**Background**

A toy maker wants a talking toy robot with lights for children of three and over. It drives itself about the floor and finds another way when it bumps into something. Parents buy it for songs, rhymes, stories and first lessons, so a child must be able to run it alone.

**Goals**

- The child picks one of five functions on the robot itself: rhymes, lessons, songs, stories or driving.
- The eyes and a badge on the chest light up.
- It drives at 0.1 to 0.2 m/s on hard indoor floors and frees itself from a wall without help.
- The arms can be posed by hand, from hanging to at least 130 degrees forward, and stay where they are put.
- It is 230 to 290 mm tall. With the arms hanging it is at most 190 mm wide and 120 mm deep.
- It weighs no more than 600 g with its cells.

**Constraints**

- The supply is 4.5 V from replaceable AA cells (IEC LR6), with no more than 1.8 W drawn in use.
- Cells can be reached only with a tool, and the fastener stays with the cover.
- It withstands a thumb pressed on the face with 110 N, a push of 70 N at the forehead and a sideways pull of 70 N at a fist.
- It stands on an 8 degree slope, facing any way, with the arms in any pose.
- It must pass EN 71-1 and EN IEC 62115.
- The volume is 100,000 a year. This is a cheap product, and cost decides between equals.
- The maker is a plastics moulder. No mould may have more than two side movements. There is no paint line, and assembly is by hand at benches.

## Design

**What the brief asks in numbers**

I take 0.52 kg with alkaline cells as the working mass, so the weight is 5.1 N. With the centre of mass near half height, about 130 mm, an 8 degree slope moves the weight line 130 × tan 8° = 18 mm. The support must reach further than that on every side. The hardest load is the pull at a fist: 70 N at 95 mm from the shoulder is 6.7 N m.

**Stance and shells**

1. **Both legs stand on one base, and the robot rolls.** Stepping legs would put the whole weight on one foot in turn and need their own drive. One base, 103 mm wide, also hides the wheels.

2. **The shells part in a vertical plane between front and back.** A left and right split would run through the openings for the visor, the chest gem and the centre key. With a front and a back, the windows for these open in the mould's own direction. Walls are about 2 mm of ABS, which is cheap, tough and coloured in the material, so nothing is painted.

3. **Orange trim is caught in the seams.** Ears, ankle caps and forearm plates each have a flat tongue with an eye, which slips over a screw post. Six pieces are held without screws of their own. Each costs one side pin in its mould.

**Driving and finding a way out**

4. **One motor drives a wheel pair in a free-turning cage.** The alternative is two motors with a bump sensor. That adds a motor, a gear train and a sensor to a cheap product, and two such motors at their rating take 2 × 0.23 A × 4.5 V = 2.1 W, above the limit before the robot speaks. In the cage, a vertical shaft turns the axle through mitre gears. While the way is clear, the tyres' grip keeps the cage straight. When a wall holds the robot, the same torque swings the cage until the wheels can roll elsewhere. No sensor is needed and no wire crosses the swivel.

5. **The reduction is 46:1 in three stages.** The pairs are 10:32 on a crown wheel, 10:36 and 10:40. On 20 mm tyres, 6,200 rpm / 46.1 = 135 rpm gives 0.14 m/s at the motor's rated load. Leaving out the 10:36 pair would give 0.51 m/s.
   - Torque available: 0.52 mN m × 46.1 × 0.7 = 17 mN m running, and 61 mN m stalled.
   - Torque to roll: 5% of 5.1 N at 10 mm is 2.6 mN m.
   - Torque to swing the cage: the drive carries about two thirds of the weight, 3.4 N. With friction of 0.6 at 13.2 mm this is at most 27 mN m. The two-stage train would stall at 17.
   - Teeth: acetal, module 0.5. At stall the last pinion's tooth carries 1.9 × 46.1 / 10 = 8.8 N. Over its narrowest 2.3 mm of mesh this is about 25 MPa, with a form factor of 0.3.
   - Shafts: steel. The thinnest loaded seat is 2 mm and sees 61 / 1.57 = 39 MPa in torsion.
   - Bearings: greased moulded bores. A steel washer takes the weight at the swivel.

6. **Two idle wheels hold the heels.** The drive lies 12 mm ahead of the seam and the idlers 26.3 mm behind it. They steady the body against the shaft's reaction: 27 mN m / 38.3 mm = 0.7 N sideways, against 1.7 N × 0.6 = 1.0 N of grip. Twelve millimetres ahead is too little for the slope, so two acetal skids under the toes stand 0.6 mm off the floor, 38 mm ahead and 28 mm to each side. They touch only when the robot leans.

**Cells, voice and keys**

7. **Three AA cells lie crosswise in the back.** In the base they would lower the centre of mass, but only about 23 mm is free between the drive's well and the heel, and three in a row need 45 mm. The door has two tabs and one screw, with a nylon washer that keeps the screw in the door.

8. **Five keys press one silicone mat.** Each key moves 1 mm and pushes a conductive pill onto the main board. One mat does the work of five separate switches.

9. **The speaker sits in the back of the head.** The belly is full of board and cells. The speaker is 36 mm across and sounds through 37 holes.

**Face, neck and shoulders**

10. **The visor goes in from outside.** It lies on a black baffle, and that lies on a ledge in the head. A thumb's 110 N therefore presses the stack together, and two staked pegs only keep the visor from falling out. The visor is 1.7 mm of smoked polycarbonate.

11. **The head is fixed.** A flange 51.2 mm across lies in notched ribs of both body shells, and two keys stop it turning. The forehead push gives 70 N × 83 mm = 5.8 N m, or about 113 N at the flange's edges.

12. **The shoulder peg is its own bearing.** A hollow peg, 16 mm outside and 10 mm inside, is trapped between the body shells. At 6.7 N m it sees 6,700 / 341 = 20 MPa. A rubber ring squeezed from 2 to 1.5 mm gives the friction. Even with its whole 42 g at the fist's tip, an arm needs 0.41 N × 95 mm = 39 mN m; I estimate 290 mN m. A ratchet would hold only in steps and would click or break when forced. A rib and a 2 mm gusset brace each half-bearing.

**Making, at 100,000 a year**

- Shells, trim, keys, gearbox: injection moulded ABS, one colour a mould. The body shells need one slide each, and the base plate two side pins.
- Visor, gem, eye lenses: moulded polycarbonate.
- Gears, cage, idlers, skids: moulded acetal, for low friction. Drive wheels: polypropylene. Tyres: TPE.
- Key mat: silicone, compression moulded onto its pills.
- Drive shaft and axle: cold headed in steps, so that each gear stops on a shoulder.
- Battery contacts: stamped, nickel-plated steel. Springs: coiled wire.
- Long screw bosses are cored, or met by a tube from the rear shell, to avoid thick sections.
- Main board and eye board: FR4, etched and fitted with their components.
- Bought: size 130 motor and its capacitor, speaker, foam pad, slide switch, three LEDs, fuses, plugs and sockets, conductive pills, pins, washers, rings, cells, and 42 screws in two sizes.

**Wiring**

Eleven wires run in the robot. Four pass through the hollow neck to eyes and speaker. A fork holds both power leads clear of the seam, and their slack lets the back lie open while plugged in. One fuse guards the cells, and another the motor.

**Assembly and service**

1. Stake the shin plates into the body front and lay it face down. Fit gem, keys, mat and main board.
2. Build the head: baffle, visor, lenses, eye board, ears, speaker. Lay it in and plug it in.
3. Build each arm round its fist, close the shoulder cap and roll on the ring. Lay in arms and ankle caps.
4. Press the output gear onto the shaft while the cage is open, then add axle and disc. Load the gears and motor, close the gearbox and screw it to the base plate with its skids and idle wheels.
5. Fit the base, then contacts, fuse and switch in the back. Plug in and close.
6. Insert the cells and fit the door. For repair, the six back screws and the two rear base screws free the back.

**Check against the brief**

| Target | Verdict |
|---|---|
| Five functions, lit eyes and chest | Keys, lamps and speaker are there; the voice chip's program and recordings are still to be made |
| 0.1 to 0.2 m/s | Not shown; 0.14 m/s is at 17 mN m, but rolling takes only 2.6, which gives about 0.19, and fresh cells add to it. If a test passes 0.2, the chip must pulse the motor |
| Frees itself from a wall | To be tested; the 27 mN m it may need lies above the running 17 and below the stalled 61 |
| Arms to 130 degrees | Met, 151 degrees, where the ear stops them |
| Arms stay put | To be tested |
| Size | Met: 260 high, 168 wide, about 100 mm deep |
| 600 g | To be weighed; estimates run from 440 to 520 g |
| 4.5 V, AA cells | Met |
| 1.8 W | To be tested; motor 1.04, speaker 0.5 and LEDs 0.14 make 1.7 W, without the chip and the losses in the speaker's drive. At a wall, 27 mN m would take about 0.31 A and bring the sum to 2.0 W, so the chip's program must quieten the speaker while driving |
| Cells behind a tool, screw captive | Met |
| 110 N on face, 70 N on forehead | To be tested |
| 70 N at a fist | To be tested, with little reserve; the peg's root and flange, the half-bearings and the post between cap and arm must be worked out first |
| 8 degree slope | Open; I estimate just over 10 degrees backward and about 9 sideways, the worst way. But both arms straight back, 84 g at half reach, shift the centre of mass 8 mm: 38.3 × 2/3 − 8 = 18 mm is left, and 138 × tan 8° = 19 mm is needed. The idle wheels must move back, and every pose be worked out and tested |
| EN 71-1, EN IEC 62115 | To be tested |
| At most two side movements | Met |
| No paint, hand assembly | Met, though 42 screws cost labour |
| Low cost | Not costed |

**Weak spots**

- The shoulder isn't yet shown to take 70 N even briefly, and should take only about 30 N as a lasting load. Sharp corners at screw bosses may whiten and must be rounded.
- Cells high in the back cost stability, which the slope doesn't allow yet.
- There is no clutch. Tyre slip relieves an overload, and the motor's fuse a jam.
- The slide switch is the only stop.

design.py (build123d, millimetres) builds the pieces and their assembly, and ends with product, the parts list, where each made piece names the folder of its shop programs. Its other words: bodies: what moves as one, the first standing still; joins: how the copies of a body hold; joints: a tree, each at 0 in the pose drawn; holds_by: the pair that keeps a setting, or hand, or load; stops: copies that meet at the end of a range; couples: gears, screws, belts and cables; rolls: how it runs on the floor; cables: drawn only; order: each copy with the way it comes from, and how far; show: about six seconds of the product at work; along: threaded on before the wire is fixed; bends: pressed aside as the other moves; yearly: how many are made in a year; spec: the ratings, loads, sizes and flows of such a product; turn: leaves its place by turning; drives: what moves each axis. Part 1 of 3:

FILE: design.py
"""Talking, lit, self-driving toy robot on a bump-and-go drive. x is its left, -y its front; the shells part at y = 0."""

import math
from functools import cache

from build123d import *


FRONT, REAR = -1, 1
WALL = 2.0  # head and body shells
THIN = 1.6  # gearbox, cage, ribs and trim
DRAFT, PIN_DRAFT = 1.0, 0.55
LEAN = math.tan(math.radians(2))  # draft of the sculpted skins where they leave the seam
ROOM_PAST = 3  # the room in a shell is drawn this far past its seam
PLAY = 0.15  # a side, between mouldings that nest
LIP_W, LIP_H = 0.9, 1.4  # step in the seam
LEAD_IN = 0.3  # chamfer on bores, sockets, spigots and shaft ends

# Screw posts, for 2.6 and 2.3 thread-forming screws
SCREW_D, SCREW_L, PILOT, BOSS_D = 2.6, 10, 2.1, 5.3
SPIGOT_D, SPIGOT_H, WELL_D, TUBE_D = 4.2, 1.2, 5.4, 8.4
SMALL_D, SMALL_L, SMALL_PILOT, SMALL_BOSS, SMALL_CLEAR = 2.3, 7, 1.8, 5.0, 2.6
SMALL_DEEP = SMALL_L - THIN + 0.5  # of a blind pilot
TONGUE_T, TONGUE_W = 2.0, 9.0  # ears, ankle caps and forearm plates reach through the seam to a post
EAR_BLADE, PLATE_BLADE = 30, 20  # width of the tongue in the wall, where it takes a twist

# Head: two spherical halves, with the helmet raised on them
HEAD_Z, HEAD_R, HEAD_SET = 203.7, 48.5, 1.0
HELMET_R, TEMPLE_R, HELMET_BLEND = 52, 50.2, 2.5
# Each edge of the helmet is an arc through three points: degrees to the side, degrees up from the front
BROW, HELMET = [(-17, 28), (0, 27.5), (17, 28)], [(17.3, 28), (28.5, 50), (40, 90)]
TEMPLE = [[(25.5, 43), (33, 37), (40, 32.5)], [(40, 32.5), (51, 51), (59, 90)]]
CREST_END, CREST, ARCH = [(-12, 47.5), (0, 46.5), (12, 47.5)], [(12, 47), (15, 64), (17, 90)], [(-9.8, 46), (0, 58), (9.8, 46)]
CREST_TOP, CREST_RING, CREST_TUBE = 260, 26.5, 24
JEWEL_UP, JEWEL_OUT, JEWEL_R = 44, 43.4, 11.5
NECK_R, NECK_FOOT = 23.3, 150.5
NECK_FLANGE_R, NECK_FLANGE_TOP, NECK_KEY_X, NECK_KEY_W = 25.6, 153.4, 29, 10  # a flange holds the head down, and two keys stop it turning
NECK_RIBS, NECK_RIB_T, NECK_RIB_Z = [(8, 18.5), (15, 13.5)], 1.2, NECK_FOOT - 6  # x and y of the notched ribs that grip the flange
# A post: x, z, room for a tongue, y at which boss and tube meet, depth to which the boss is cored
HEAD_POSTS = [(39.8, HEAD_Z, TONGUE_T, 0, 19.5), (19, 240, 0, -11, 26.7)]
VISOR_Z, VISOR_HALF, VISOR_MID, VISOR_END = 201.5, 35.6, 16.4, 12.6
VISOR_R, VISOR_BULGE, VISOR_TAB = HEAD_R - 0.5, 0.4, (0.7, 9)
VISOR_BACK, BAFFLE_T = VISOR_R - 1.7, 1.2
LEDGE_R, VISOR_LEDGE, WINDOW_HALF = VISOR_BACK - BAFFLE_T, 2.2, 27.2  # the visor lies on the black baffle, and that on a ledge in the face
VISOR_PEG_X, VISOR_PEG_D, VISOR_PEG_Y = 31, 2.4, -26.5
EYE_X, EYE_R, EYE_WALL = 15.2, 10.8, 1.2
LENS_D, LENS_TIP = 14.4, -41
BAFFLE_Y, EYE_BOARD_Y, EYE_BOARD, EYE_SCREW, EYE_CORED = -31, -24.4, (48, 26), 8.5, 42
SPEAKER_Y, STRAP_X, STRAP_T, SOUND_D, SOUND_PITCH = 40, 22.2, 1.8, 2.6, 4.6
FOAM_D, FOAM_T, FOAM_GAP = 10, 1.5, 1.0  # pad between strap and magnet
EAR_X, EAR_R, EAR_TIP, FIN_TOP = 44.3, 19.7, 57.2, 243.3

# Body: z, half width, depth to the front, depth to the rear, fullness front and rear, depth of the cleft between the legs
FOOT = [(4, 47.6, 48.6, 37.2, 3, 3.2, 6.8), (6.5, 49.5, 51.6, 39, 3, 3.2, 8.4), (10, 50.8, 53.8, 40, 3, 3.2, 9), (15, 51.5, 53.3, 40.5, 3, 3.3, 8.5), (20, 51.5, 49.3, 41, 3.1, 3.4, 7.5), (23, 50.3, 44.3, 39.7, 3.2, 3.4, 6.6), (24.8, 48, 39.8, 36.5, 3.3, 3.4, 5.7)]
TRUNK = [(24, 47, 38.5, 35, 3.3, 3.4, 5.5), (40, 46.8, 38.3, 34.5, 3.3, 3.4, 6), (50, 44.5, 38.3, 34.5, 3.4, 3.5, 7), (60, 41.7, 38, 33.5, 3.5, 3.7, 7), (66, 40.3, 36, 32.7, 3.1, 3.9, 4.5), (70, 39.7, 35, 32.5, 2.9, 4.1, 0),
         (78, 39.2, 37, 32.5, 2.7, 4.3, 0), (96, 39, 39, 32.5, 2.55, 4.3, 0), (108, 36.6, 38.7, 32.3, 2.35, 4.3, 0), (118, 37, 38.5, 32, 2.3, 4.3, 0), (126, 39.3, 38, 32, 2.3, 3.8, 0), (138, 42.5, 36.5, 31.5, 2.3, 3.2, 0)]
CHEST = [(118, 39.1, 40.7, 34.2, 2.3, 4.3, 0), (126, 41.5, 40.2, 34.2, 2.3, 3.8, 0), (138, 45.3, 38.7, 33.7, 2.3, 3.2, 0), (149, 45.3, 35, 32, 2.3, 2.8, 0), (154.5, 43.5, 30.5, 29, 2.3, 2.5, 0), (157.7, 39.5, 24, 23.5, 2.3, 2.3, 0), (159, 32, 15, 15, 2.3, 2.3, 0)]
# The room inside, in the same form
FOOT_ROOM = [(2, 44.9, 45.2, 34.6, 3, 3.2, 6), (5, 45.7, 46.4, 35.4, 3, 3.2, 6.7), (10, 48.7, 51.5, 38, 3, 3.2, 9), (15, 49.5, 51, 38.5, 3, 3.3, 8.5), (19.5, 49.3, 46.8, 38.7, 3.1, 3.4, 7.5), (22.4, 47.6, 40.3, 36.6, 3.25, 3.4, 6.3)]
TRUNK_ROOM = [(23.6, 45, 36.6, 33.1, 3.3, 3.4, 5.5), (40, 44.8, 36.4, 32.6, 3.3, 3.4, 6), (50, 42.5, 36.7, 32.9, 3.4, 3.5, 7), (60, 40.4, 36.9, 32.4, 3.5, 3.7, 7), (66, 38.3, 34.2, 31, 3.1, 3.9, 4.5), (70, 37.7, 33.3, 30.8, 2.9, 4.1, 0), (78, 37.2, 35.3, 30.8, 2.7, 4.3, 0),
              (96, 37, 37.3, 30.8, 2.55, 4.3, 0), (108, 34.8, 37.2, 30.8, 2.35, 4.3, 0), (118, 36.3, 37.9, 31.4, 2.3, 4.3, 0), (126, 39.2, 37.8, 31.8, 2.3, 3.8, 0), (138, 43.2, 36.6, 31.6, 2.3, 3.2, 0), (146, 43.4, 33.8, 30.3, 2.3, 2.9, 0)]
YOKE_ROOM = [(146.5, 43.4, 33.5, 30.1, 2.3, 2.9, 0), (150, 42.8, 31.3, 28.7, 2.3, 2.7, 0), (153.5, 41.2, 27.4, 26, 2.3, 2.5, 0), (155.7, 38, 22, 21.5, 2.3, 2.3, 0), (156.7, 32, 14, 14, 2.3, 2.3, 0)]
CLEFT_HALF = 20
# Edges of the armour plates from the front: x, z
KNEE_LOW = [(0, 56), (6.4, 48.6), (14, 44.6), (22, 43.7), (31, 45.6), (39, 50.2), (48, 56.5)]
KNEE_TOP = [(0, 65.6), (16, 66.2), (28, 66.6), (44, 67)]
BELT_LOW = [(-13, 72), (0, 68.6), (13, 72), (25, 79.2), (32.6, 86.6), (42, 97.5)]
BELT_TOP = [(0, 88.2), (18.4, 93.3), (32, 97.7), (42, 101.6)]
BELT_RIM = [(0, 90.8), (18.4, 95.9), (32, 100.5), (42, 104.8)]
WAIST_TOP = [(0, 98.7), (17.6, 102.5), (29, 105.7), (40, 109)]
RIB_LOW = [(-13, 114), (0, 112.8), (13, 114), (25, 116), (34, 116.2), (42, 114.5)]
CHEST_LOW = [(0, 136.5), (4, 134.5), (13.5, 129), (25, 124.6), (35, 121.7), (44, 119.2)]
STEP = 0.6  # rise of a plate's bevelled edge
COLLAR = [(-19.5, 149, 4), (19.5, 149, 4), (28, 163), (-28, 163)]
COLLAR_DEEP = 0.8
KNEE_MARK = [(9.3, 52.4, 0.3), (14.3, 59.4, 0.3), (21.7, 59.4, 0.3), (27.3, 65, 0.3), (30, 63, 0.3), (23.3, 56.2, 0.3), (16, 56.2, 0.3), (12.2, 50.8, 0.3)]
SHOULDER_X, SHOULDER_Z = 41, 139.5
SHOULDER_RIB_X, GUSSET_Y = 32, 12.5  # a rib lies over each bearing, and a gusset ties it to the screw post beside it
GUSSET_T, GUSSET_TOE = 2.0, 7.5  # the gusset's edge slants past the screw tube and meets the bearing this far from the seam
ANKLE_X, ANKLE_Z, ANKLE_R, ANKLE_H, ANKLE_TILT, ANKLE_POST = 45.8, 38.2, 11.7, 7.6, 6, 4.8  # the cap sits on a flat that leans with the leg; its post lies this far behind it
ANKLE_POST_X, ANKLE_POST_Z = ANKLE_X - ANKLE_POST * math.cos(math.radians(ANKLE_TILT)), ANKLE_Z - ANKLE_POST * math.sin(math.radians(ANKLE_TILT))
BODY_POSTS = [(ANKLE_POST_X, ANKLE_POST_Z, TONGUE_T, 0, 19.5), (32.5, 63, 0, -12, 28), (27, 131, 0, -12, 29.7)]
NAVEL_Z, NAVEL_R, NAVEL_DEEP = 122.5, 3, 0.4
GEM_Z, GEM_R, GEM_TABLE, GEM_FACE, GEM_SEAT, GEM_SCREW = 139.6, 8, 5.6, -41, -29.8, 12.5
SHIN_X, SHIN_LOW, SHIN_TOP, SHIN_SEAT, SHIN_PEGS, SHIN_PEG_D = 20.2, 24.6, 43.2, -36.4, (5.5, 14.5), 3

# Key pad
PAD_Z, KEY_FACE, KEY_SEAT, KEY_FLANGE, KEY_TRAVEL = 94.5, -45, -33, 1.2, 1.0
KEY_CENTRE_R, KEY_INNER_R, KEY_GAP, KEY_PLAY, KEY_WALL = 6.7, 8.8, 1.3, 0.25, 1.3
KEY_UPPER = [(19.9, 2.2), (13, 13.9), (KEY_GAP, 19.2)]  # the outer arc
KEY_LOWER = [(19, 1.9), (13, 13.1), (KEY_GAP, 18.8)]
DOME_AT, DOME_H, MAT_T, VENT = 9.6, 4.8, 1.0, (1, 0.4)
PILL_D, PILL_T = 4, 0.5  # conductive pill under each dome
BOARD_Y, BOARD_T, BOARD, BOARD_SCREW = -26.5, 1.6, (48, 54), (17.5, 22)
BOARD_CORNER, BOARD_HOLE, LEAD_HOLE, EYE_WIRE = 2, 2.7, 0.9, 2
BOARD_CORED = (34, 32.4)  # depth to which its upper and lower bosses are cored

# Arms, as the left one hangs. Sections: x and z of the inner end, x and z of the outer end, depth
RAISED = {"left": 35, "right": 112}  # degrees forward from hanging
ARM_WALL, CAP_WALL = 1.8, 2.5
CAP = [(38.5, 118.8, 38.5, 157.4, 19), (39.9, 118.6, 49, 159.4, 19.2), (41, 118, 61, 156.7, 19.1), (41.8, 117.1, 70.8, 146.8, 18.5), (42.4, 115.9, 75, 133, 17.6), (42.7, 114.5, 74.5, 118, 16.5)]
CAP_EDGE, CAP_TILT, CAP_BAND = (58.5, 121.1), 10, 2.8
UPPER_ARM = [(43.4, 121, 73.3, 126.3, 15.2), (43.3, 116.5, 74.4, 120.5, 15.8), (43.9, 109.5, 75.3, 113, 16), (45.5, 102.5, 74.9, 106, 15.3), (46.9, 99, 73.8, 102.8, 14.3)]
FOREARM = [(46, 98.2, 74.6, 102, 15.2), (45.6, 95, 76, 98, 16.2), (45.4, 89.5, 77.9, 89.5, 17.2), (45.3, 82.5, 79.2, 78.5, 17.6), (45.4, 78, 78.4, 68, 17.3), (45.5, 75.8, 74.2, 58.8, 16.6)]
CUFF_GROOVE = (45.9, 74.9, 73.4, 58.5, 16)
CUFF = [(45.2, 74.6, 73.8, 57.4, 16.8), (45.1, 73.7, 73.2, 55.7, 16.8), (45.9, 72.4, 72, 54.5, 16.2), (46.7, 70.9, 70.4, 54.5, 14.8)]
PANEL = [(51.8, 73), (54, 84), (52.4, 88.5), (55.5, 94.5), (72.5, 97.4)]
LINE_W, LINE_DEEP = 1.1, 0.5  # panel lines
ARM_POSTS = [(60.7, 109, 0, 0, 13.7), (64.5, 77.5, TONGUE_T, 0, 15.7)]
ARM_TONGUE = 3.6  # the cap's boss passes through it, and the cap's ribs hold it flat
CAP_POST, CAP_PAD, CAP_RIBS = (57, 135, 0, ARM_TONGUE / 2, 16.4), 0.7, (SHOULDER_Z - 6.4, SHOULDER_Z + 6.4)  # the wall under the peg is thicker by the pad, and ribbed above and below its bore; a cross rib braces the post
# The room inside an arm
ARM_ROOM = [(45.2, 121, 71.5, 125.8, 13.4), (45.1, 116.5, 72.6, 120, 14), (45.7, 109.5, 73.5, 112.5, 14.2), (47.3, 102, 73, 105.5, 13.5), (48.2, 98, 72.4, 101, 13.1), (47.5, 94, 74.4, 96, 14.4), (47.3, 88.5, 76.3, 88, 15.4),
            (47.3, 81.5, 77.5, 78.5, 15.8), (47.4, 76.3, 76.6, 68.5, 15.4), (47.3, 71.8, 71.4, 56, 14.4)]
WRIST, WRIST_TILT, WRIST_OVAL = (58.8, 63.25), 35, (12, 11.6)
PLATE_X, PLATE_TIP = 74.8, 84.2  # flat seat of the forearm plate, and the top of its stud
PLATE = [(6, 98, 2), (7, 93.5, 1), (11, 92, 2), (11.8, 82, 3), (12.8, 76.5, 3), (10.3, 70, 3), (9, 63, 2), (4, 60.5, 1.5)]  # y, z
FIST_FLANGE, FIST_FLANGE_T, FIST_WRIST_H = 1.1, 1.5, 3.4
PALM = [(-8.6, 10.2, -8.8, 9.6, 1), (-8.3, 9.9, -8.5, 9.3, 7), (-7.2, 8.9, -8, 8.8, 11.2), (-5.4, 7.1, -7.2, 8, 13.3), (-3.4, 5, -6, 6.8, 14.1)]  # x from and to, y from and to, z
FINGERS = [(7.6, -5.6, 7.6, 15.6), (2.8, -6.8, 11, 16.6), (-2, -7.4, 11.1, 16.4), (-6.7, -5.6, 8, 15)]  # across, from, to, top
FINGER_W, THUMB = 6, (-5.8, 3.7, 14.4)
PEG_D, PEG_BORE, PEG_ROOT, PEG_FLANGE_D, PEG_FLANGE_T, PEG_BEARING = 16, 10, 0.6, 21, 2.6, 4
RING_GAP, RING_RAMP = 1.5, (0.8, 2.5)  # a ring of 50 Shore A, squeezed a quarter, holds the pose, and a ramp leads it into each shell

# Switch and battery bay
SWITCH_Z, SWITCH_X, SLOT_L, SLOT_W, KNOB_H, KNOB_X, SLIDER_X = 108.3, 20.4, 9, 4.2, 4, 40.6, 34.2
SWITCH_SCREW, FORK_X, FORK_Z, FORK_H, WIRE_D = 9.8, 6, 86, 4, 1.2  # a strap holds the switch, and a fork the two power leads
CELL_Z, CELL_Y, CELL_PITCH, CELL_D, CELL_L = 98, 25.4, 15.2, 14.3, 50.3  # three AA cells, IEC LR6
BAY_HALF, BAY_HIGH, BAY_FLOOR, BAY_LEDGE, BACK_Y, DOOR_T = 28.6, 23, 18, 1.7, 35, 1.8
DOOR_SCREW_Z, DOOR_WELL, DOOR_TAB_X, DOOR_TAB_W = 127.5, 2.4, 14, 8
KEEPER_D, KEEPER_T = 6, 0.5  # keeps the screw in the door
CONTACT_X, CONTACT_T, CONTACT_W, CONTACT_H, CONTACT_TAB = 27.7, 0.3, 11, 14.9, (3.6, 6)
CONTACT_Y, TAB_HOLE = BAY_FLOOR + 0.05, (1.8 - CONTACT_TAB[1], 1.5)  # height, diameter
DIMPLE_D, DIMPLE_H, DIMPLE_AT = 2.6, 0.6, CELL_Y - CONTACT_Y  # reaches the 1 mm pip of an IEC LR6 cell, or centres a spring
SPRING_D, SPRING_WIRE, SPRING_FREE = 5, 0.45, 8
SPRING_L = 2 * CONTACT_X - DIMPLE_H - CELL_L

# Base and drive
BASE_Z, DISC_Z, DISC_R, DRIVE_Y = 4, 2.5, 22, -12  # the drive lies ahead of the centre of mass
SOLE_BEAD, SOLE_LINE = (1.6, 0.6), [(DISC_R + 3.2, DRIVE_Y), (30, DRIVE_Y), (33, 0), (43.5, 0)]
SKID, SKID_LIFT, SKID_D, SKID_PEG, SKID_GRIP = (28, -38), 0.6, 5, 3, 2.9  # they touch only if the robot tips
IDLER_X, IDLER_Y, IDLER_R, IDLER_HUB_R, IDLER_W, IDLER_L = 21.5, 26.3, 7.5, 5.5, 4, 4.9  # two idle wheels carry the heels and keep the body from spinning
IDLER_GAP, IDLER_LUG, IDLER_PIN = 5.4, (3, 6, 10.2), 12  # between the lugs; their thickness, width and top
BASE_SCREWS, LUG_Z, LUG_T, LUG_W, LUG_CORE = [(18, -39.5), (10, 28.8)], 7.8, 6.2, 6.2, (3, 1.4)
CUP_TOP = LUG_Z - 0.08
WHEEL_R, HUB_R, WHEEL_X, WHEEL_W, SHAFT_D = 10, 7.6, 13.2, 5, 2
HUB_L, BEAD = 0.85, 0.4  # a bead round the rim keeps the tyre on
TYRE_STRETCH = 0.2  # a tyre is drawn as moulded: what it grows on its wheel, the load flattens
CAGE_R, CAGE_TOP, COLLAR_D, COLLAR_TOP, CAGE_SCREW, AXLE_RIB = 20.4, 22.6, 8, 26.8, 13.5, 8.2
MODULE, SHIFT, BACKLASH, ADDENDUM, DEDENDUM, PRESSURE = 0.5, 0.35, 0.1, 1, 1.25, 20
# Both shafts step down toward their ends, so that each hub stops on a shoulder and no knurl (0.25 over its seat) passes a bore that it would cut
JOURNAL_D, MITRE_SEAT, PRESS, RUN, HUB_D, MITRE_HUB_D = 3.5, 2.5, 0.06, 0.1, 4.6, 5.4  # interference and play on the diameter; running bores are greased
PRESS_BORE, RUN_BORE, PIN_BORE = SHAFT_D - PRESS, SHAFT_D + RUN, SHAFT_D - 0.03
PINION_N, CROWN_N, CROWN_PINION_N, MIDDLE_N, MIDDLE_PINION_N, OUTPUT_N, MITRE_N = 10, 32, 10, 36, 10, 40, 12  # 46.1 to 1
BOX_FLOOR, MOTOR_Y, MOTOR_Z, BOX_TOP, CROWN_X = 27.3, 14.5, 41.5, 51, -13.5
BOX = (-28.5, 32, -12.5, 26.6)  # x from and to, y from and to
BOX_POSTS = [(-24.3, -8.3), (27.8, -8.3), (-24.3, 22.4)]
BOX_FEET = [(-23, -17), (23, -17), (-33, 19), (36.5, 19)]
LEAD_NOTCH = (2.4, 5.5)  # width and height of the two notches in the lid's rim for the motor's leads
GEAR_FLOOR, OUTPUT_Z, MIDDLE_Z, CROWN_Z = 29.6, (29.7, 32.5), (33.4, 36), (36.6, 38.2)  # tops of the bosses, and where each wheel lies
GEAR_TOP, PIN_FOOT, PIN_L, PINION_L, BLIND_END = 40.6, 25, 18, 5, 0.9
GATE_NOTCH_W, GATE_NOTCH_DEEP = 1.6, 0.6  # a notch in a gear's end sinks its gate below the thrust face
MITRE_MODULE, MITRE_FACE, MITRE_TOE, MITRE_BACK, MITRE_HUB = 0.8, 3.2, 4.1, 6.6, 8.1  # lengths from the point where the axes cross
MIDDLE_OUT, MIDDLE_IN, CROWN_OUT = MODULE * (OUTPUT_N + MIDDLE_PINION_N) / 2, MODULE * (MIDDLE_N + CROWN_PINION_N) / 2, math.hypot(CROWN_X, MOTOR_Y)
MIDDLE_WAY = math.atan2(MOTOR_Y, CROWN_X) + math.acos((MIDDLE_OUT ** 2 + CROWN_OUT ** 2 - MIDDLE_IN ** 2) / (2 * MIDDLE_OUT * CROWN_OUT))
MIDDLE_AT, CROWN_AT = (MIDDLE_OUT * math.cos(MIDDLE_WAY), MIDDLE_OUT * math.sin(MIDDLE_WAY)), (CROWN_X, MOTOR_Y)
WHEEL_HUB, AXLE_END = WHEEL_X - WHEEL_W / 2 - HUB_L, WHEEL_X + WHEEL_W / 2 - BLIND_END
DRIVE_SHAFT, SHAFT_TAPER = (WHEEL_R + MITRE_FACE, 38), 0.4

# Bought units, to their catalogue sizes
MOTOR_D, MOTOR_FLATS, MOTOR_L, MOTOR_CAP, MOTOR_TABS, MOTOR_SHAFT, MOTOR_BOSS, MOTOR_BOSS_H = 20.1, 15.1, 25, 5, 3, 9, 6.1, 1.6  # size 130
MOTOR_TAB_AT = 6.6
SPEAKER_D, SPEAKER_H, SPEAKER_RIM, SPEAKER_GASKET, SPEAKER_TRAY, SPEAKER_FLOOR, SPEAKER_CUP = 36, 5.5, 2.4, 0.7, 3, 29, 16
STRAP_Y = SPEAKER_Y - SPEAKER_H - FOAM_GAP
FUSE_D, FUSE_T, FUSE_PITCH, FUSE_LEAD, FUSE_DROP = 7.9, 3.1, 5.1, 0.5, 10
SWITCH_L, SWITCH_W, SWITCH_H, SWITCH_LEVER, SWITCH_TRAVEL, SWITCH_PIN = 12.7, 6.9, 8, (4, 3, 4), 4, 4.7
LED_D, LED_LEAD, RING_CORD, PIN_CHAMFER, SHIM = 5, 1.27, 2, 0.2, (4, 8, 0.5)
SOCKET_PITCH, SOCKET_H, PLUG_H, PLUG_GRIP = 2, 6.6, 8.6, 0.015  # JST PH, surface-mount
SOCKETS = {"power": (2, -16, -5), "motor": (2, -5, -20), "head": (4, 5.5, 20), "chest": (2, -7, 20)}  # ways, and place on the board


def along(rows, at):
    """The row at a place between the given ones, on curves that never overshoot them."""
    k = max([0] + [i for i, row in enumerate(rows[:-1]) if row[0] <= at])
    h = rows[k + 1][0] - rows[k][0]
    t = (at - rows[k][0]) / h

    def slope(i, c):
        p, q = ((rows[j + 1][c] - rows[j][c]) / (rows[j + 1][0] - rows[j][0]) for j in (max(i - 1, 0), min(i, len(rows) - 2)))
        return 2 * p * q / (p + q) if p * q > 0 else 0

    return [(1 + 2 * t) * (1 - t) ** 2 * rows[k][c] + t * (1 - t) ** 2 * h * slope(k, c) + t * t * (3 - 2 * t) * rows[k + 1][c] + t * t * (t - 1) * h * slope(k + 1, c) for c in range(1, len(rows[0]))]


def oval(turn, full):
    """A point of the unit oval: 2 is a circle, 4 nearly a square."""
    c, s = math.cos(turn), math.sin(turn)
    r = (abs(c) ** full + abs(s) ** full) ** (-1 / full)
    return r * c, r * s


def curve(point, count):
    """A spline through point(0) ... point(1)."""
    ways = [(point(1e-4) - point(0)) * (1e4 / count), (point(1) - point(1 - 1e-4)) * (1e4 / count)]
    return Edge.make_spline([point(k / count) for k in range(count + 1)], ways, parameters=list(range(count + 1)), scale=False)


def shingled(bands):
    """A solid lofted through bands of sections, with a straight bevel from each band to the next."""
    faces = [Face(bands[0][0]), Face(bands[-1][-1])]
    for band in bands:
        faces += Shell.make_loft(band).faces() if len(band) > 1 else []
    for low, high in zip(bands, bands[1:]):
        faces += Shell.make_loft([low[-1], high[0]], ruled=True).faces()
    return Solid(Shell(faces)).fix()


def grown(points, by):
    """The corners of a polygon, moved outward."""
    flat = [Vector(p[0], p[1]) for p in points]
    turn = math.copysign(1, sum(a.cross(b).Z for a, b in zip(flat, flat[1:] + flat[:1])))
    out = []
    for k, p in enumerate(flat):
        a, b = (p - flat[k - 1]).normalized(), (flat[(k + 1) % len(flat)] - p).normalized()
        q = p + (a + b).cross(Vector(0, 0, turn)) * (by / (1 + a.dot(b)))
        out.append((q.X, q.Y, *(max(r + by * math.copysign(1, a.cross(b).Z * turn), 0.2) for r in points[k][2:])))
    return out


def outline(points, by=0.0):
    """A face from corners (x, y) or (x, y, radius)."""
    points = grown(points, by)
    with BuildSketch() as sketch:
        with BuildLine():
            Polyline(*[p[:2] for p in points], close=True)
        make_face()
        for x, y, radius in (p for p in points if len(p) > 2):
            fillet(sketch.vertices().sort_by_distance((x, y, 0))[0], radius)
    return sketch.face()


def oblong(x0, x1, y0, y1, radius=None):
    return outline([(x, y, radius) if radius else (x, y) for x, y in ((x0, y0), (x1, y0), (x1, y1), (x0, y1))])


def both(points):
    """A half outline and its mirror image."""
    return [*points, *[(-p[0], *p[1:]) for p in points[::-1] if p[0]]]


def prism(face, plane, length, draft=DRAFT):
    """A face, extruded from a plane and narrowing on its way."""
    face = face if face.normal_at().Z > 0 else -face
    solid = Solid.extrude(face, (0, 0, length))
    if draft:
        solid = solid.draft([wall for wall in solid.faces() if abs(wall.normal_at().Z) < 0.5], Plane.XY, draft)
    return plane * solid


def deep(face, y0, y1, draft=DRAFT):
    """An outline in x and z, extruded from y0 to y1 and narrowing on its way."""
    solid = prism(face, Plane.XZ, abs(y1 - y0), draft)
    return Pos(0, y0, 0) * (solid.mirror(Plane.XZ) if y1 > y0 else solid)


def tall(face, z0, z1, draft=DRAFT):
    """An outline in x and y, extruded from z0 to z1 and narrowing on its way."""
    solid = prism(face, Plane.XY, abs(z1 - z0), draft)
    return Pos(0, 0, z0) * (solid.mirror(Plane.XY) if z1 < z0 else solid)


def rib(x0, x1, z0, z1, tip, root, draft=0.6):
    """A rib of that size at its tip, which thickens along y toward its root."""
    more = abs(root - tip) * math.tan(math.radians(draft))
    return deep(oblong(min(x0, x1) - more, max(x0, x1) + more, z0 - more, z1 + more), root, tip, draft)


def web(x0, x1, y0, y1, tip, root, draft=0.75):
    """The same along z."""
    more = abs(root - tip) * math.tan(math.radians(draft))
    return tall(oblong(min(x0, x1) - more, max(x0, x1) + more, min(y0, y1) - more, max(y0, y1) + more), root, tip, draft)


def rod(start, end, d, draft=0.0):
    """A round of diameter d at its start, widening by the draft."""
    way = Vector(end) - Vector(start)
    plane = Plane(start, z_dir=way)
    return Solid.make_cone(d / 2, d / 2 + way.length * math.tan(math.radians(draft)), way.length, plane) if draft else Solid.make_cylinder(d / 2, way.length, plane)


def turned(points):
    """A profile of (radius, z) or (radius, z, corner radius), turned about z."""
    return Solid.revolve(Plane.XZ * outline(points), 360, Axis.Z)


def pair(shape):
    return [shape, shape.mirror(Plane.YZ)]


def mirrored(places):
    return [(way * p[0], *p[1:]) for p in places for way in (1, -1)]


def lead_in(mouth, way, d):
    """The chamfer at the mouth of a hole that runs in along way."""
    return rod(Vector(mouth) - Vector(way) * 0.1, Vector(mouth) + Vector(way) * (LEAD_IN + 0.1), d + 2 * LEAD_IN + 0.2, -45)


def posts(places, side):
    """Bosses of a front shell or screw tubes of a rear one, as far as the skin."""
    return [rod((x, y + side * gap / 2, z), (x, side * 56, z), BOSS_D if side == FRONT else TUBE_D, 0.6) for x, z, gap, y, _ in places]


def tube_ends(places):
    """Where a boss would be too long to core, its tube reaches through the seam to meet it."""
    return [rod((x, y, z), (x, 0, z), TUBE_D, 0.6) for x, z, _, y, _ in places if y]


def spigot(tip, way, length):
    """A spigot that runs back from its chamfered tip."""
    r = SPIGOT_D / 2
    return Plane(tip, z_dir=way) * turned([(0, 0), (r - LEAD_IN, 0), (r, LEAD_IN), (r + length * math.tan(math.radians(DRAFT)), length), (0, length)])


def spigots(places):
    return [spigot((x, y + gap / 2 + SPIGOT_H, z), (0, -1, 0), gap + SPIGOT_H + 0.5) for x, z, gap, y, _ in places]


def pilot(mouth, end, d):
    """A cored hole that has the diameter d where its screw grips, 4 inside the mouth."""
    return rod(mouth, end, d + 8 * math.tan(math.radians(PIN_DRAFT)), -PIN_DRAFT)


def pilots(places):
    """Each boss is cored down to the wall."""
    return [pilot((x, y + gap / 2 + SPIGOT_H + 0.1, z), (x, -depth, z), PILOT) for x, z, gap, y, depth in places]


def screw_seat(gap=0, y=0):
    return y + gap / 2 + SPIGOT_H + THIN


def wells(places):
    """The socket for the spigot, the screw's hole and the well that its head lies in."""
    return [hole for x, z, gap, y, _ in places for hole in (
        rod((x, y + gap / 2 + SPIGOT_H, z), (x, y - 1, z), SPIGOT_D + 0.2, DRAFT),
        lead_in((x, y + gap / 2, z), (0, 1, 0), SPIGOT_D + 0.2),
        rod((x, y, z), (x, y + 9, z), SCREW_D + 0.3),
        rod((x, screw_seat(gap, y), z), (x, 60, z), WELL_D, 0.6))]


def seam_slot(x0, x1, z, width, half, side):
    """A notch in a shell's rim, along x."""
    return deep(oblong(x0, x1, z - width / 2, z + width / 2), -side * 3, side * half)


def tongue(root, post, width=TONGUE_W):
    """A flat tongue that hangs down along z, with its eye for a post."""
    more = (root - post - TUBE_D / 2) * math.tan(math.radians(0.6))
    blade = tall(oblong(-TONGUE_T / 2 - more, TONGUE_T / 2 + more, -width / 2 - more, width / 2 + more), root, post - TUBE_D / 2, 0.6)
    return blade - eye_pin(post, 3)


def eye_pin(post, reach, more=0.0):
    return rod((-3, 0, post), (reach, 0, post), SPIGOT_D + 0.35 + more)


def keep(side):
    return Keep.TOP if side == FRONT else Keep.BOTTOM


# ---------------------------------------------------------------- skins

def on_head(side_angle, up_angle):
    a, e = math.radians(side_angle), math.radians(up_angle)
    return Vector(math.sin(a), -math.cos(a) * math.cos(e), math.cos(a) * math.sin(e))


def bevel_cut(edge, low, high, bevel, inset):
    """What lies to the right of an edge of the helmet. The edge is the circle through three points, bevelled from the radius high down to low."""
    a, b, c = (on_head(*p) for p in edge)
    axis = (c - a).cross(b - a).normalized()
    angle = math.acos(axis.dot(a)) + math.radians(inset)
    top, foot = (Vector(math.sin(t), math.cos(t)) * r for t, r in ((angle, high), (angle - math.radians(bevel), low)))
    inner, outer = foot + (foot - top) * 0.7, top + (top - foot) * 0.9
    return Plane((0, 0, 0), x_dir=axis.cross(Vector(0, 1, -1)).cross(axis), z_dir=axis) * turned([(0, inner.Y), (inner.X, inner.Y), (outer.X, outer.Y), (90, outer.Y), (90, 90), (0, 90)])


def ball(radius, centre=(0, 0, 0)):
    """A sphere with its poles along y."""
    return Solid.make_sphere(radius, Plane(centre, x_dir=(0, 0, -1), z_dir=(0, 1, 0)))


def plate_on_head(top, edges, low, high, bevel, inset):
    for edge in edges:
        top -= bevel_cut(edge, low, high, bevel, inset)
    return top


def blended(plate):
    """A plate of the helmet, rounded where its top meets its bevels."""
    top = plate.faces().filter_by(lambda face: face.geom_type in (GeomType.SPHERE, GeomType.TORUS))[0]
    bevels = plate.faces().filter_by(GeomType.CONE).edges()
    return plate.fillet(HELMET_BLEND, [edge for edge in top.edges() if edge in bevels])


def either_side(edge):
    return [edge, [(-a, e) for a, e in edge[::-1]]]


@cache
def head_form(side, wall=0.0):
    """Half the head and neck, or the room that a wall leaves in them; the rear repeats the helmet."""
    inset, lift, seam = 0.8 * wall, CREST_TOP - HEAD_Z - CREST_RING - CREST_TUBE, Plane.XZ.offset(HEAD_SET - wall)
    helmet = plate_on_head(ball(HELMET_R - wall), [BROW, *either_side(HELMET)], HEAD_R - wall, HELMET_R - wall, 4.2, inset)
    temple = plate_on_head(ball(TEMPLE_R - wall), TEMPLE, HEAD_R - wall, TEMPLE_R - wall, 3.2, inset).split(Plane.YZ.offset(16), Keep.TOP)
    crest = Solid.make_torus(CREST_RING, CREST_TUBE - wall, Plane((0, 0, lift), x_dir=(0, 0, -1), z_dir=(1, 0, 0)))
    crest = plate_on_head(crest, [CREST_END, *either_side(CREST)] + [ARCH] * (side == FRONT), HELMET_R - wall, HELMET_R + 2.6 - wall, 2.8, inset / 2)
    with BuildPart() as form:
        add(ball(HEAD_R - wall))
        for plate in (*pair(temple), helmet, crest):
            plate = plate.split(seam.offset(-1), Keep.TOP)
            add(plate if wall else blended(plate))
        if side == FRONT:
            add(ball(JEWEL_R - wall, on_head(0, JEWEL_UP) * JEWEL_OUT))
        add(Solid.make_cylinder(NECK_R - wall, 25, Plane((0, 0.4 - HEAD_SET, NECK_FOOT - HEAD_Z - 1 - wall), x_dir=(0, 1, 0))))
        split(bisect_by=seam, keep=Keep.TOP)
        add(deep(oblong(wall - EAR_X + 0.1, EAR_X - 0.1 - wall, -80, 80), 5, -60, 0.6), mode=Mode.INTERSECT)
    solid = Pos(0, HEAD_SET, HEAD_Z) * form.solid()
    return solid if side == FRONT else solid.mirror(Plane.XZ)


def body_point(rows, side, t, height, proud, past):
    """A point of the body's skin, from the seam (t = 0) to the middle; height gives its z from its x."""
    x = 20
    for _ in range(12):
        z = height(x)
        half, front, rear, full_front, full_rear, cleft = along(rows, z)
        u, v = oval(t * math.pi / 2, full_front if side == FRONT else full_rear)
        y = ((front if side == FRONT else rear) + proud + past) * v - past
        x = (half + proud - LEAN * y) * u
    return Vector(x, side * (y - cleft * (1 if side == FRONT else 0.6) * max(0, 1 - x / CLEFT_HALF) ** 2.2), z)


def body_band(rows, side, low, high, count, proud=0.0, past=1.0, rise=0.0, crowd=1.0):
    """Sections of one armour plate, from its lower edge to its upper one. An edge is a height or a list of (x, z)."""
    def level(edge, x):
        return along(edge, x)[0] if isinstance(edge, list) else edge

    sections = []
    for k in range(count):
        s = 1 - (1 - k / (count - 1)) ** crowd
        left = curve(lambda t: body_point(rows, side, t, lambda x: (level(low, x) + rise) * (1 - s) + level(high, x) * s, proud, past), 16)
        right = left.mirror(Plane.YZ)
        sections.append(Wire([left, right, Edge.make_line(right @ 0, left @ 0)]))
    return sections


def chest_form(side, proud):
    return shingled([body_band(CHEST, side, 144, CHEST[-1][0], 12, proud, 2, crowd=2)])


@cache
def body_skin(side):
    """Half the body, from the soles to the shoulders; the back carries on the plates of the front."""
    return shingled([
        body_band(FOOT, side, BASE_Z, FOOT[-1][0], 28, crowd=1.1),
        body_band(TRUNK, side, FOOT[-1][0], KNEE_LOW, 5, rise=STEP),
        body_band(TRUNK, side, KNEE_LOW, KNEE_TOP, 6, 1.3, rise=STEP),
        body_band(TRUNK, side, KNEE_TOP, BELT_LOW, 6, rise=1.5 * STEP),
        body_band(TRUNK, side, BELT_LOW, BELT_TOP, 5, 1.6, rise=1.5 * STEP),
        body_band(TRUNK, side, BELT_TOP, BELT_RIM, 2, 0.8, rise=STEP),
        body_band(TRUNK, side, BELT_RIM, WAIST_TOP, 3, rise=STEP),
        body_band(TRUNK, side, WAIST_TOP, RIB_LOW, 4, 0.8, rise=STEP),
        body_band(TRUNK, side, RIB_LOW, CHEST_LOW, 5, 1.5, rise=STEP),
        body_band(CHEST, side, CHEST_LOW, CHEST[-1][0], 18, rise=STEP, crowd=2.2)])


@cache
def body_room(side):
    """The room inside a body shell, open at the soles."""
    with BuildPart() as room:
        add(shingled([body_band(rows, side, rows[0][0], rows[-1][0], count, 0, ROOM_PAST, crowd=crowd) for rows, count, crowd in ((FOOT_ROOM, 20, 1.3), (TRUNK_ROOM, 38, 1), (YOKE_ROOM, 8, 1.8))]))
        add(deep(oblong(-60, 60, 100, 170), -side * 5, side * 50, 0) - deep(oblong(WALL - SHOULDER_X, SHOULDER_X - WALL, 80, 180), -side * 5, side * 50, 0.6), mode=Mode.SUBTRACT)
    return room.solid()


def limb_section(row, side, proud, past):
    """Half an oval on the line between two points of the seam, or a whole one if side is 0."""
    x0, z0, x1, z1, depth = row
    a, b = Vector(x0, 0, z0), Vector(x1, 0, z1)
    way, half = (b - a).normalized(), (b - a).length / 2 + proud

    def point(t, toward):
        u, v = oval(t * math.pi, 2.1)
        y = (depth + proud + past) * v - past
        return (a + b) / 2 + way * ((half - LEAN * y) * u) + Vector(0, toward * y, 0)

    first = curve(lambda t: point(t, side or FRONT), 14)
    return Wire([first, Edge.make_line(first @ 1, first @ 0) if side else curve(lambda t: point(t, REAR), 14)])


def limb_band(rows, side, proud=0.0, past=1.0):
    table = [(k, *row) for k, row in enumerate(rows)]
    count = 3 * len(rows) - 2
    return [limb_section(along(table, k * (len(rows) - 1) / (count - 1)), side, proud, past) for k in range(count)]


def slab(origin, tilt, start, end):
    """A wide outline in x and z: from start to end above a line through origin that rises outward by tilt."""
    return Pos(*origin) * Rot(0, 0, tilt) * oblong(-45, 45, start, end)


# ---------------------------------------------------------------- head

def head_ball(radius):
    return ball(radius, (0, HEAD_SET, HEAD_Z))


def visor_outline(by=0.0, tabs=True):
    half, mid, end = VISOR_HALF + by, VISOR_MID + by, VISOR_END + by
    with BuildSketch() as sketch:
        with BuildLine():
            for way in (1, -1):
                ThreePointArc((-half, way * end), (0, way * mid), (half, way * end))
                ThreePointArc((way * half, -end), (way * (half + VISOR_BULGE), 0), (way * half, end))
        make_face()
        fillet(sketch.vertices(), 1 + max(by, 0))
        if tabs:
            Rectangle(2 * (half + VISOR_BULGE + VISOR_TAB[0]), VISOR_TAB[1] + 2 * by)
    return Pos(0, VISOR_Z) * sketch.face()


def eye_window(by=0.0):
    """The opening inside the visor's ledge."""
    return deep((visor_outline(by - VISOR_LEDGE, False) & oblong(-WINDOW_HALF - by, WINDOW_HALF + by, 170, 230)).face(), -30, -52, 0.75)


def visor_peg_holes(d):
    return pair(rod((VISOR_PEG_X, VISOR_PEG_Y + 1, VISOR_Z), (VISOR_PEG_X, -42, VISOR_Z), d))


def seam_ring(inner, outer, y0, y1, by=0.0):
    """The lip round the head's seam, from the neck to the ears."""
    ring = rod((0, y0, HEAD_Z), (0, y1, HEAD_Z), 2 * outer) - rod((0, y0, HEAD_Z), (0, y1, HEAD_Z), 2 * inner)
    gaps = [oblong(by - 25, 25 - by, 140, 190), oblong(-60, 60, HEAD_Z - 23 + by, 270)]
    return ring.cut(*[deep(gap, -5, 5, 0) for gap in gaps])


def head_half(side, fittings):
    """What both head shells share: skin, room, posts, the slots for the ears, and the flange and keys on the neck."""
    with BuildPart() as room:
        add(head_form(side, WALL))
        add(posts(mirrored(HEAD_POSTS), side) + fittings, mode=Mode.SUBTRACT)
    with BuildPart() as half:
        add(head_form(side))
        flange = rod((0, -side * 0.4, NECK_FOOT - 1), (0, -side * 0.4, 160), 2 * NECK_FLANGE_R) + tall(oblong(-NECK_KEY_X, NECK_KEY_X, -NECK_KEY_W / 2, NECK_KEY_W / 2), NECK_FOOT - 1, 160, 0)
        add(flange & deep(oblong(-35, 35, NECK_FOOT - 0.6, NECK_FLANGE_TOP), 0, side * 30, 0.6))
        add(room.part, mode=Mode.SUBTRACT)
        add(deep(oblong(-35, 35, 140, NECK_FOOT + 0.3), side * 30, -side * 2, 0.6), mode=Mode.SUBTRACT)
        add(pair(seam_slot(EAR_X - 3, EAR_X + 1, HEAD_Z, EAR_BLADE + 0.8, TONGUE_T / 2 + 0.25, side)), mode=Mode.SUBTRACT)
    return half.part


def make_head_front():
    places = mirrored(HEAD_POSTS)
    fittings = ([deep(visor_outline(2.8, False), -52, -15, 0.75) - head_ball(LEDGE_R - THIN)]
                + pair(rod((VISOR_PEG_X, VISOR_PEG_Y, VISOR_Z), (VISOR_PEG_X, -42, VISOR_Z), VISOR_PEG_D + 3, DRAFT)))
    with BuildPart() as head:
        add(head_half(FRONT, fittings))
        add(deep(visor_outline(0.55), -52, -20, 0.75) - head_ball(LEDGE_R - 0.03), mode=Mode.SUBTRACT)
        add([eye_window()] + visor_peg_holes(VISOR_PEG_D + 0.3), mode=Mode.SUBTRACT)
        add(spigots(places))
        add(seam_ring(HEAD_R - WALL + 0.1, HEAD_R - WALL + 0.1 + LIP_W, -0.2, LIP_H).solids())
        add(pilots(places), mode=Mode.SUBTRACT)
    return head.part


def sound_holes():
    return [(0, HEAD_Z)] + [(ring * SOUND_PITCH * math.sin(math.pi * k / 3 / ring + 0.1), HEAD_Z + ring * SOUND_PITCH * math.cos(math.pi * k / 3 / ring + 0.1)) for ring in (1, 2, 3) for k in range(6 * ring)]


def make_head_rear():  # speaker seat and sound holes
    seat = rod((0, SPEAKER_Y - 2, HEAD_Z), (0, 50, HEAD_Z), SPEAKER_D + 3.6, DRAFT).cut(
        rod((0, SPEAKER_Y, HEAD_Z), (0, 30, HEAD_Z), SPEAKER_D + 2 * PLAY, DRAFT), rod((0, 51, HEAD_Z), (0, 30, HEAD_Z), SPEAKER_D - 3.8, DRAFT))
    with BuildPart() as head:
        add(head_half(REAR, [seat] + pair(rod((STRAP_X, STRAP_Y, HEAD_Z), (STRAP_X, 50, HEAD_Z), SMALL_BOSS + 0.4, DRAFT))))
        add(tube_ends(mirrored(HEAD_POSTS)))
        add(wells(mirrored(HEAD_POSTS)), mode=Mode.SUBTRACT)
        add(seam_ring(HEAD_R - WALL - 0.5, HEAD_R - WALL + 0.2 + LIP_W, -1, LIP_H + 0.1, 0.3).solids(), mode=Mode.SUBTRACT)
        add([rod((x, SPEAKER_Y, z), (x, 52, z), SOUND_D) for x, z in sound_holes()], mode=Mode.SUBTRACT)
        add(pair(rod((STRAP_X, STRAP_Y - 1, HEAD_Z), (STRAP_X, STRAP_Y + SMALL_DEEP, HEAD_Z), SMALL_PILOT)), mode=Mode.SUBTRACT)
    return head.part


def visor_plate(staked):
    """It goes in from outside; its two pegs pass the baffle and the ledge, and are staked inside the head."""
    head_d, head_h = 4, 0.8
    tail = VISOR_PEG_Y + (0 if staked else head_h * (head_d / VISOR_PEG_D) ** 2)
    with BuildPart() as visor:
        add(head_ball(VISOR_R) & deep(visor_outline(0.1), -18, -52, 0))
        add(head_ball(VISOR_BACK), mode=Mode.SUBTRACT)
        add(pair(rod((VISOR_PEG_X, tail, VISOR_Z), (VISOR_PEG_X, -42, VISOR_Z), VISOR_PEG_D - 0.05, PIN_DRAFT) & head_ball(VISOR_R - 0.8)))
        if staked:
            add(pair(rod((VISOR_PEG_X, tail, VISOR_Z), (VISOR_PEG_X, tail + head_h, VISOR_Z), head_d)))
    return visor.part


def make_visor():
    return visor_plate(True)


def make_eye_lens():  # a diffuser that stands over its LED on the board
    step, tip, r = EYE_BOARD_Y - BOARD_T - BAFFLE_Y - THIN - 0.05, EYE_BOARD_Y - BOARD_T - LENS_TIP, LENS_D / 2
    with BuildPart() as lens:
        add(domed([(r + 1.1, 0), (r + 1.05, step), (r, step), (r - 0.15, tip - 3.4)], tip))
        add(domed([(r - 1.15, -1), (r - 1.4, tip - 3.9)], tip - 1.3), mode=Mode.SUBTRACT)
    return lens.part


def eye_tubes(by=0.0):
    """The hollows that the lenses stand in."""
    return pair(rod((EYE_X, BAFFLE_Y + by, VISOR_Z), (EYE_X, -50, VISOR_Z), 2 * (EYE_R - EYE_WALL + by) - 0.45, 0.6))

def make_light_baffle():  # it backs the whole visor, carries the eye board and keeps the light to the eyes
    screws, inside = [VISOR_Z + way * EYE_SCREW for way in (1, -1)], head_ball(LEDGE_R + BAFFLE_T / 2)
    with BuildPart() as baffle:
        add(head_ball(VISOR_BACK - 0.02) & deep(visor_outline(0.1), -18, -52, 0))
        add(head_ball(LEDGE_R), mode=Mode.SUBTRACT)
        add(pair(rod((EYE_X, BAFFLE_Y + THIN, VISOR_Z), (EYE_X, -50, VISOR_Z), 2 * EYE_R - 0.3, 0.6) & inside))
        add([rod((0, EYE_BOARD_Y - BOARD_T, z), (0, -50, z), SMALL_BOSS, 0.6) & inside for z in screws])
        add(eye_tubes() + pair(rod((EYE_X, -20, VISOR_Z), (EYE_X, -33, VISOR_Z), LENS_D + 0.2)) + visor_peg_holes(VISOR_PEG_D + 0.3), mode=Mode.SUBTRACT)
        add([pilot((0, EYE_BOARD_Y, z), (0, -EYE_CORED, z), SMALL_PILOT) for z in screws], mode=Mode.SUBTRACT)
    return baffle.part


def make_eye_board():
    with BuildPart() as board:
        with BuildSketch():
            RectangleRounded(*EYE_BOARD, BOARD_CORNER)
            with GridLocations(0, 2 * EYE_SCREW, 1, 2):
                Circle(BOARD_HOLE / 2, mode=Mode.SUBTRACT)
            with Locations(*mirrored([(EYE_X - LED_LEAD, 0), (EYE_X + LED_LEAD, 0), (EYE_WIRE, 0)])):
                Circle(LEAD_HOLE / 2, mode=Mode.SUBTRACT)
        extrude(amount=BOARD_T)
    return board.part


def make_speaker_strap():
    with BuildPart() as strap:
        with BuildSketch():
            SlotCenterToCenter(2 * STRAP_X, 8)
            Circle(SPEAKER_CUP / 2 + 1.8)
        extrude(amount=STRAP_T)
        with Locations((0, 0, STRAP_T)):
            Cylinder(SPEAKER_CUP / 2 + 1.4, FOAM_GAP + 1, align=(Align.CENTER, Align.CENTER, Align.MIN))
            Cylinder(SPEAKER_CUP / 2 + PLAY, FOAM_GAP + 1, align=(Align.CENTER, Align.CENTER, Align.MIN), mode=Mode.SUBTRACT)
        with GridLocations(2 * STRAP_X, 0, 2, 1):
            Hole(SMALL_CLEAR / 2)
    return strap.part


def domed(points, top):
    """A turned shape from (radius, z) corners, closed from the last of them by a dome to the axis."""
    (r, z), rise = points[-1], top - points[-1][1]
    with BuildPart() as part:
        with BuildSketch(Plane.XZ):
            with BuildLine():
                Polyline((0, top), (0, points[0][1]), *points)
                RadiusArc((r, z), (0, top), -(r * r + rise * rise) / (2 * rise))
            make_face()
        revolve(axis=Axis.Z)
    return part.solid()


def make_ear():
    """z points away from the head, y up."""
    tip, fin, post = EAR_TIP - EAR_X, FIN_TOP - HEAD_Z, HEAD_POSTS[0][0] - EAR_X
    fin_outline = both([(8.2, fin, 2.8), (10.8, 12)])
    slope = Plane((0, fin, 4.1), x_dir=(1, 0, 0), z_dir=(0, 0.05, 1))
    dent = Solid.revolve(Plane.XZ * outline([(14, 7.6), (16.8, 6.2), (17.1, 9), (13.8, 9.5)]), 48, Axis.Z)
    line = Solid.revolve(Plane.XZ * outline([(15.9, 6.6), (16.7, 6.2), (16.9, 9), (15.7, 9)]), 90, Axis.Z)
    with BuildPart() as ear:
        add(tall(outline(fin_outline), 0, 7, 2).split(slope, Keep.BOTTOM))
        add(domed([(EAR_R, 0), (EAR_R - 0.3, 4.9), (EAR_R - 1.2, 6), (12, 9.3), (11.2, 9.4), (10.8, 10.3)], tip))
        add(tall(outline(fin_outline, -1.4), -1, 7, 2).split(slope.offset(-1.5), Keep.BOTTOM), mode=Mode.SUBTRACT)
        add(domed([(EAR_R - 1.6, -1), (EAR_R - 2, 4.2), (10.3, 8)], tip - 1.9), mode=Mode.SUBTRACT)
        add([Rot(0, 0, turn - 24) * dent for turn in (0, 180, 270)] + [Rot(0, 0, 45) * line], mode=Mode.SUBTRACT)
        add([tall(oblong(-half, half, y - 1.5, y + 1.5), 4.4 + (fin - y) * 0.05 - 0.6, 4.4 + (fin - y) * 0.05 + 0.7, 8) for y, half in ((23.3, 5), (28.5, 4.3), (33.6, 3.5))])
        add(tongue(tip - 1.2, post))
        add(tongue(tip - 1.2, post, 2 * EAR_R) & domed([(EAR_BLADE / 2 - 0.1, -WALL), (EAR_BLADE / 2, 0.1), (EAR_R - 1, 0.1), (EAR_R - 1.2, 4.6), (10.4, 8.7)], tip - 1))
    return ear.part


# ---------------------------------------------------------------- body

def seam_strip(rows, z0, z1, inner, outer, y0, y1):
    """A strip that follows the inside of the body's seam."""
    edges = [Edge.make_spline([Vector(along(rows, z)[0] + by, y0, z) for z in (z0 + (z1 - z0) * k / 24 for k in range(25))]) for by in (inner, outer)]
    return Solid.extrude(Face(Wire([*edges, *[Edge.make_line(edges[0] @ t, edges[1] @ t) for t in (0, 1)]])), (0, y1 - y0, 0))


def base_lug(side):
    """A square tube that is cored down to the wall; the base's screw crosses it."""
    (x, y), (wide, high), z = BASE_SCREWS[side == REAR], LUG_CORE, LUG_Z + LUG_T / 2
    tip, wall = y - side * 3, side * 58
    return rib(x - LUG_W / 2, x + LUG_W / 2, LUG_Z, LUG_Z + LUG_T, tip, wall) - rib(x - wide / 2, x + wide / 2, z - high / 2, z + high / 2, wall, tip - side, 0.55)


def peg_bore(by=0.0):
    """The bearing of the left shoulder, chamfered for the ring inside and for the peg's root outside."""
    r, inner = PEG_D / 2 + PLAY + by, SHOULDER_X - PEG_BEARING
    profile = [(0, inner - 1), (r + 0.5, inner - 1), (r + 0.5, inner - 0.1), (r, inner + 0.4), (r, SHOULDER_X - PEG_ROOT), (r + PEG_ROOT + 0.1, SHOULDER_X + 0.1), (r + PEG_ROOT + 0.1, SHOULDER_X + 2), (0, SHOULDER_X + 2)]
    return Plane((0, 0, SHOULDER_Z), x_dir=(0, 0, 1), z_dir=(1, 0, 0)) * turned(profile)


def body_half(side, fittings, outside=()):
    """What both body shells share: skin, room, posts, lugs for the base, and the seats of neck, arms, ankle caps and switch."""
    lug_x, lug_y = BASE_SCREWS[side == REAR]
    inner, high, (ramp, run) = SHOULDER_X - PEG_BEARING, PEG_FLANGE_D / 2 + 1, RING_RAMP
    bearing = rib(inner, SHOULDER_X, SHOULDER_Z - high, SHOULDER_Z + high, 0, side * 26) - tall(outline([(inner - ramp, 2 * side * run), (inner - ramp, -side * run), (inner + 2 * ramp, -side * run)]), 120, 160, 0)
    (post_x, post_z), rib_z = BODY_POSTS[2][:2], SHOULDER_Z + high + 0.4
    slant = outline([(0, 0), (inner, 0), (inner, side * GUSSET_TOE), (post_x + TUBE_D / 2 + 0.3, side * GUSSET_Y), (0, side * GUSSET_Y)])
    gusset = rib(post_x, SHOULDER_X, post_z - GUSSET_T / 2, post_z + GUSSET_T / 2, side * GUSSET_TOE, side * 38) - tall(slant, 120, 160, 0)
    braces = [rib(SHOULDER_RIB_X, SHOULDER_X, rib_z - 0.7, rib_z + 0.7, 0, side * 38), gusset]
    notch, lip = NECK_FLANGE_R + 0.3, NECK_FLANGE_TOP - 0.05
    neck = turned([(0, NECK_FOOT), (notch, NECK_FOOT), (notch, lip), (NECK_R + 0.6, lip), (NECK_R + 0.2, lip + 0.4), (NECK_R + 0.2, 170), (0, 170)])
    with BuildPart() as room:
        add(body_room(side))
        add(posts(mirrored(BODY_POSTS), side) + fittings, mode=Mode.SUBTRACT)
        add(pair(ankle_flat(side, WALL)) + [each for brace in braces for each in pair(brace)], mode=Mode.SUBTRACT)
        add(pair(base_lug(side)) + pair(bearing) + pair(rib(notch + 0.6, notch + 0.6 + NECK_RIB_T, NECK_RIB_Z, 160, 0, side * 36))
            + [each for x, y in NECK_RIBS for each in pair(rib(x, x + NECK_RIB_T, NECK_RIB_Z, 160, side * y, side * 38))], mode=Mode.SUBTRACT)
    with BuildPart() as half:
        add(body_skin(side))
        split(bisect_by=Plane.XZ, keep=keep(side))
        add(deep(oblong(-60, 60, 112, 170), -side, side * 50, 0) - deep(oblong(-SHOULDER_X, SHOULDER_X, 80, 180), -side, side * 50, 0.6), mode=Mode.SUBTRACT)
        add(deep(outline(COLLAR), side * 45, -side * 1.5, 0.6) - chest_form(side, -COLLAR_DEEP), mode=Mode.SUBTRACT)
        add(pair(ankle_flat(side)), mode=Mode.SUBTRACT)
        if outside:
            add(list(outside))
        add(room.part, mode=Mode.SUBTRACT)
        add([Pos(0, -side * 0.4, 0) * Rot(0, 0, -side * 90) * neck] + pair(peg_bore())
            + pair(seam_slot(notch + 0.1, NECK_KEY_X + 1, (NECK_FOOT + NECK_FLANGE_TOP) / 2, NECK_FLANGE_TOP - NECK_FOOT + 0.6, NECK_KEY_W / 2 + PLAY, side))
            + pair(ankle_slot(side))
            + pair(rod((lug_x, lug_y, LUG_Z - 0.5), (lug_x, lug_y, LUG_Z + LUG_T + 0.5), PILOT))
            + [seam_slot(32, 42, SWITCH_Z, SLOT_L, SLOT_W / 2, side)], mode=Mode.SUBTRACT)
    return half.part


def ankle_flat(side, wall=0.0):
    """What lies outside the flat under the left ankle cap, or outside the back of its wall."""
    return deep(Pos(ANKLE_X, ANKLE_Z) * Rot(0, 0, ANKLE_TILT) * oblong(-wall - 0.35, 10, -ANKLE_R - 0.8, ANKLE_R + 0.8), side * 30, -side * 4, 0.6)


def ankle_slot(side, by=0.0):
    return seam_slot(ANKLE_POST_X + 2.2 - 10 * by, 50 + 10 * by, ANKLE_Z, TONGUE_W + 1 + 2 * by, TONGUE_T / 2 + 0.25 + by, side)


def key_outline(arc, by=0.0, reach=0.0):
    """A sector key of the first quadrant: its outer arc, two straight sides and the arc round the centre key."""
    outer = [Vector(*p) for p in arc]
    outer = [p * (1 + (by + reach) / p.length) for p in outer]
    inner, gap = KEY_INNER_R - by, KEY_GAP - by
    outer[0], outer[2] = Vector(outer[0].X, arc[0][1] - by), Vector(gap, outer[2].Y)
    far = math.sqrt(inner ** 2 - gap ** 2)
    with BuildSketch() as sketch:
        with BuildLine():
            ThreePointArc(*outer)
            Line(outer[2], (gap, far))
            ThreePointArc((gap, far), (inner / math.sqrt(2), inner / math.sqrt(2)), (far, gap))
            Line((far, gap), outer[0])
        make_face()
        fillet(sketch.vertices(), max(1.3 + by, 0.4))
    return sketch.face()


def key_place(face, across, up):
    face = face if across > 0 else face.mirror(Plane.YZ)
    return Pos(0, PAD_Z) * (face if up > 0 else face.mirror(Plane.XZ))


def disc(radius, x=0, y=0):
    return Face(Wire.make_circle(radius, Plane((x, y, 0))))


def key_windows(by=0.0):
    return [key_place(key_outline(arc, KEY_PLAY + by), across, up) for arc, up in ((KEY_UPPER, 1), (KEY_LOWER, -1)) for across in (1, -1)] + [disc(KEY_CENTRE_R + KEY_PLAY + by, 0, PAD_Z)]


def hexagon(radius):
    return outline([(radius * math.cos(k * math.pi / 3), radius * math.sin(k * math.pi / 3), 0.6) for k in range(6)])


def shin_outline():
    return both([(8.6, SHIN_TOP - SHIN_LOW, 3), (9.3, 4.4), (10.6, 4.4), (10.6, 0)])


def board_screws():
    return [(x, PAD_Z + z) for x, z in mirrored([BOARD_SCREW, (BOARD_SCREW[0], -BOARD_SCREW[1])])]
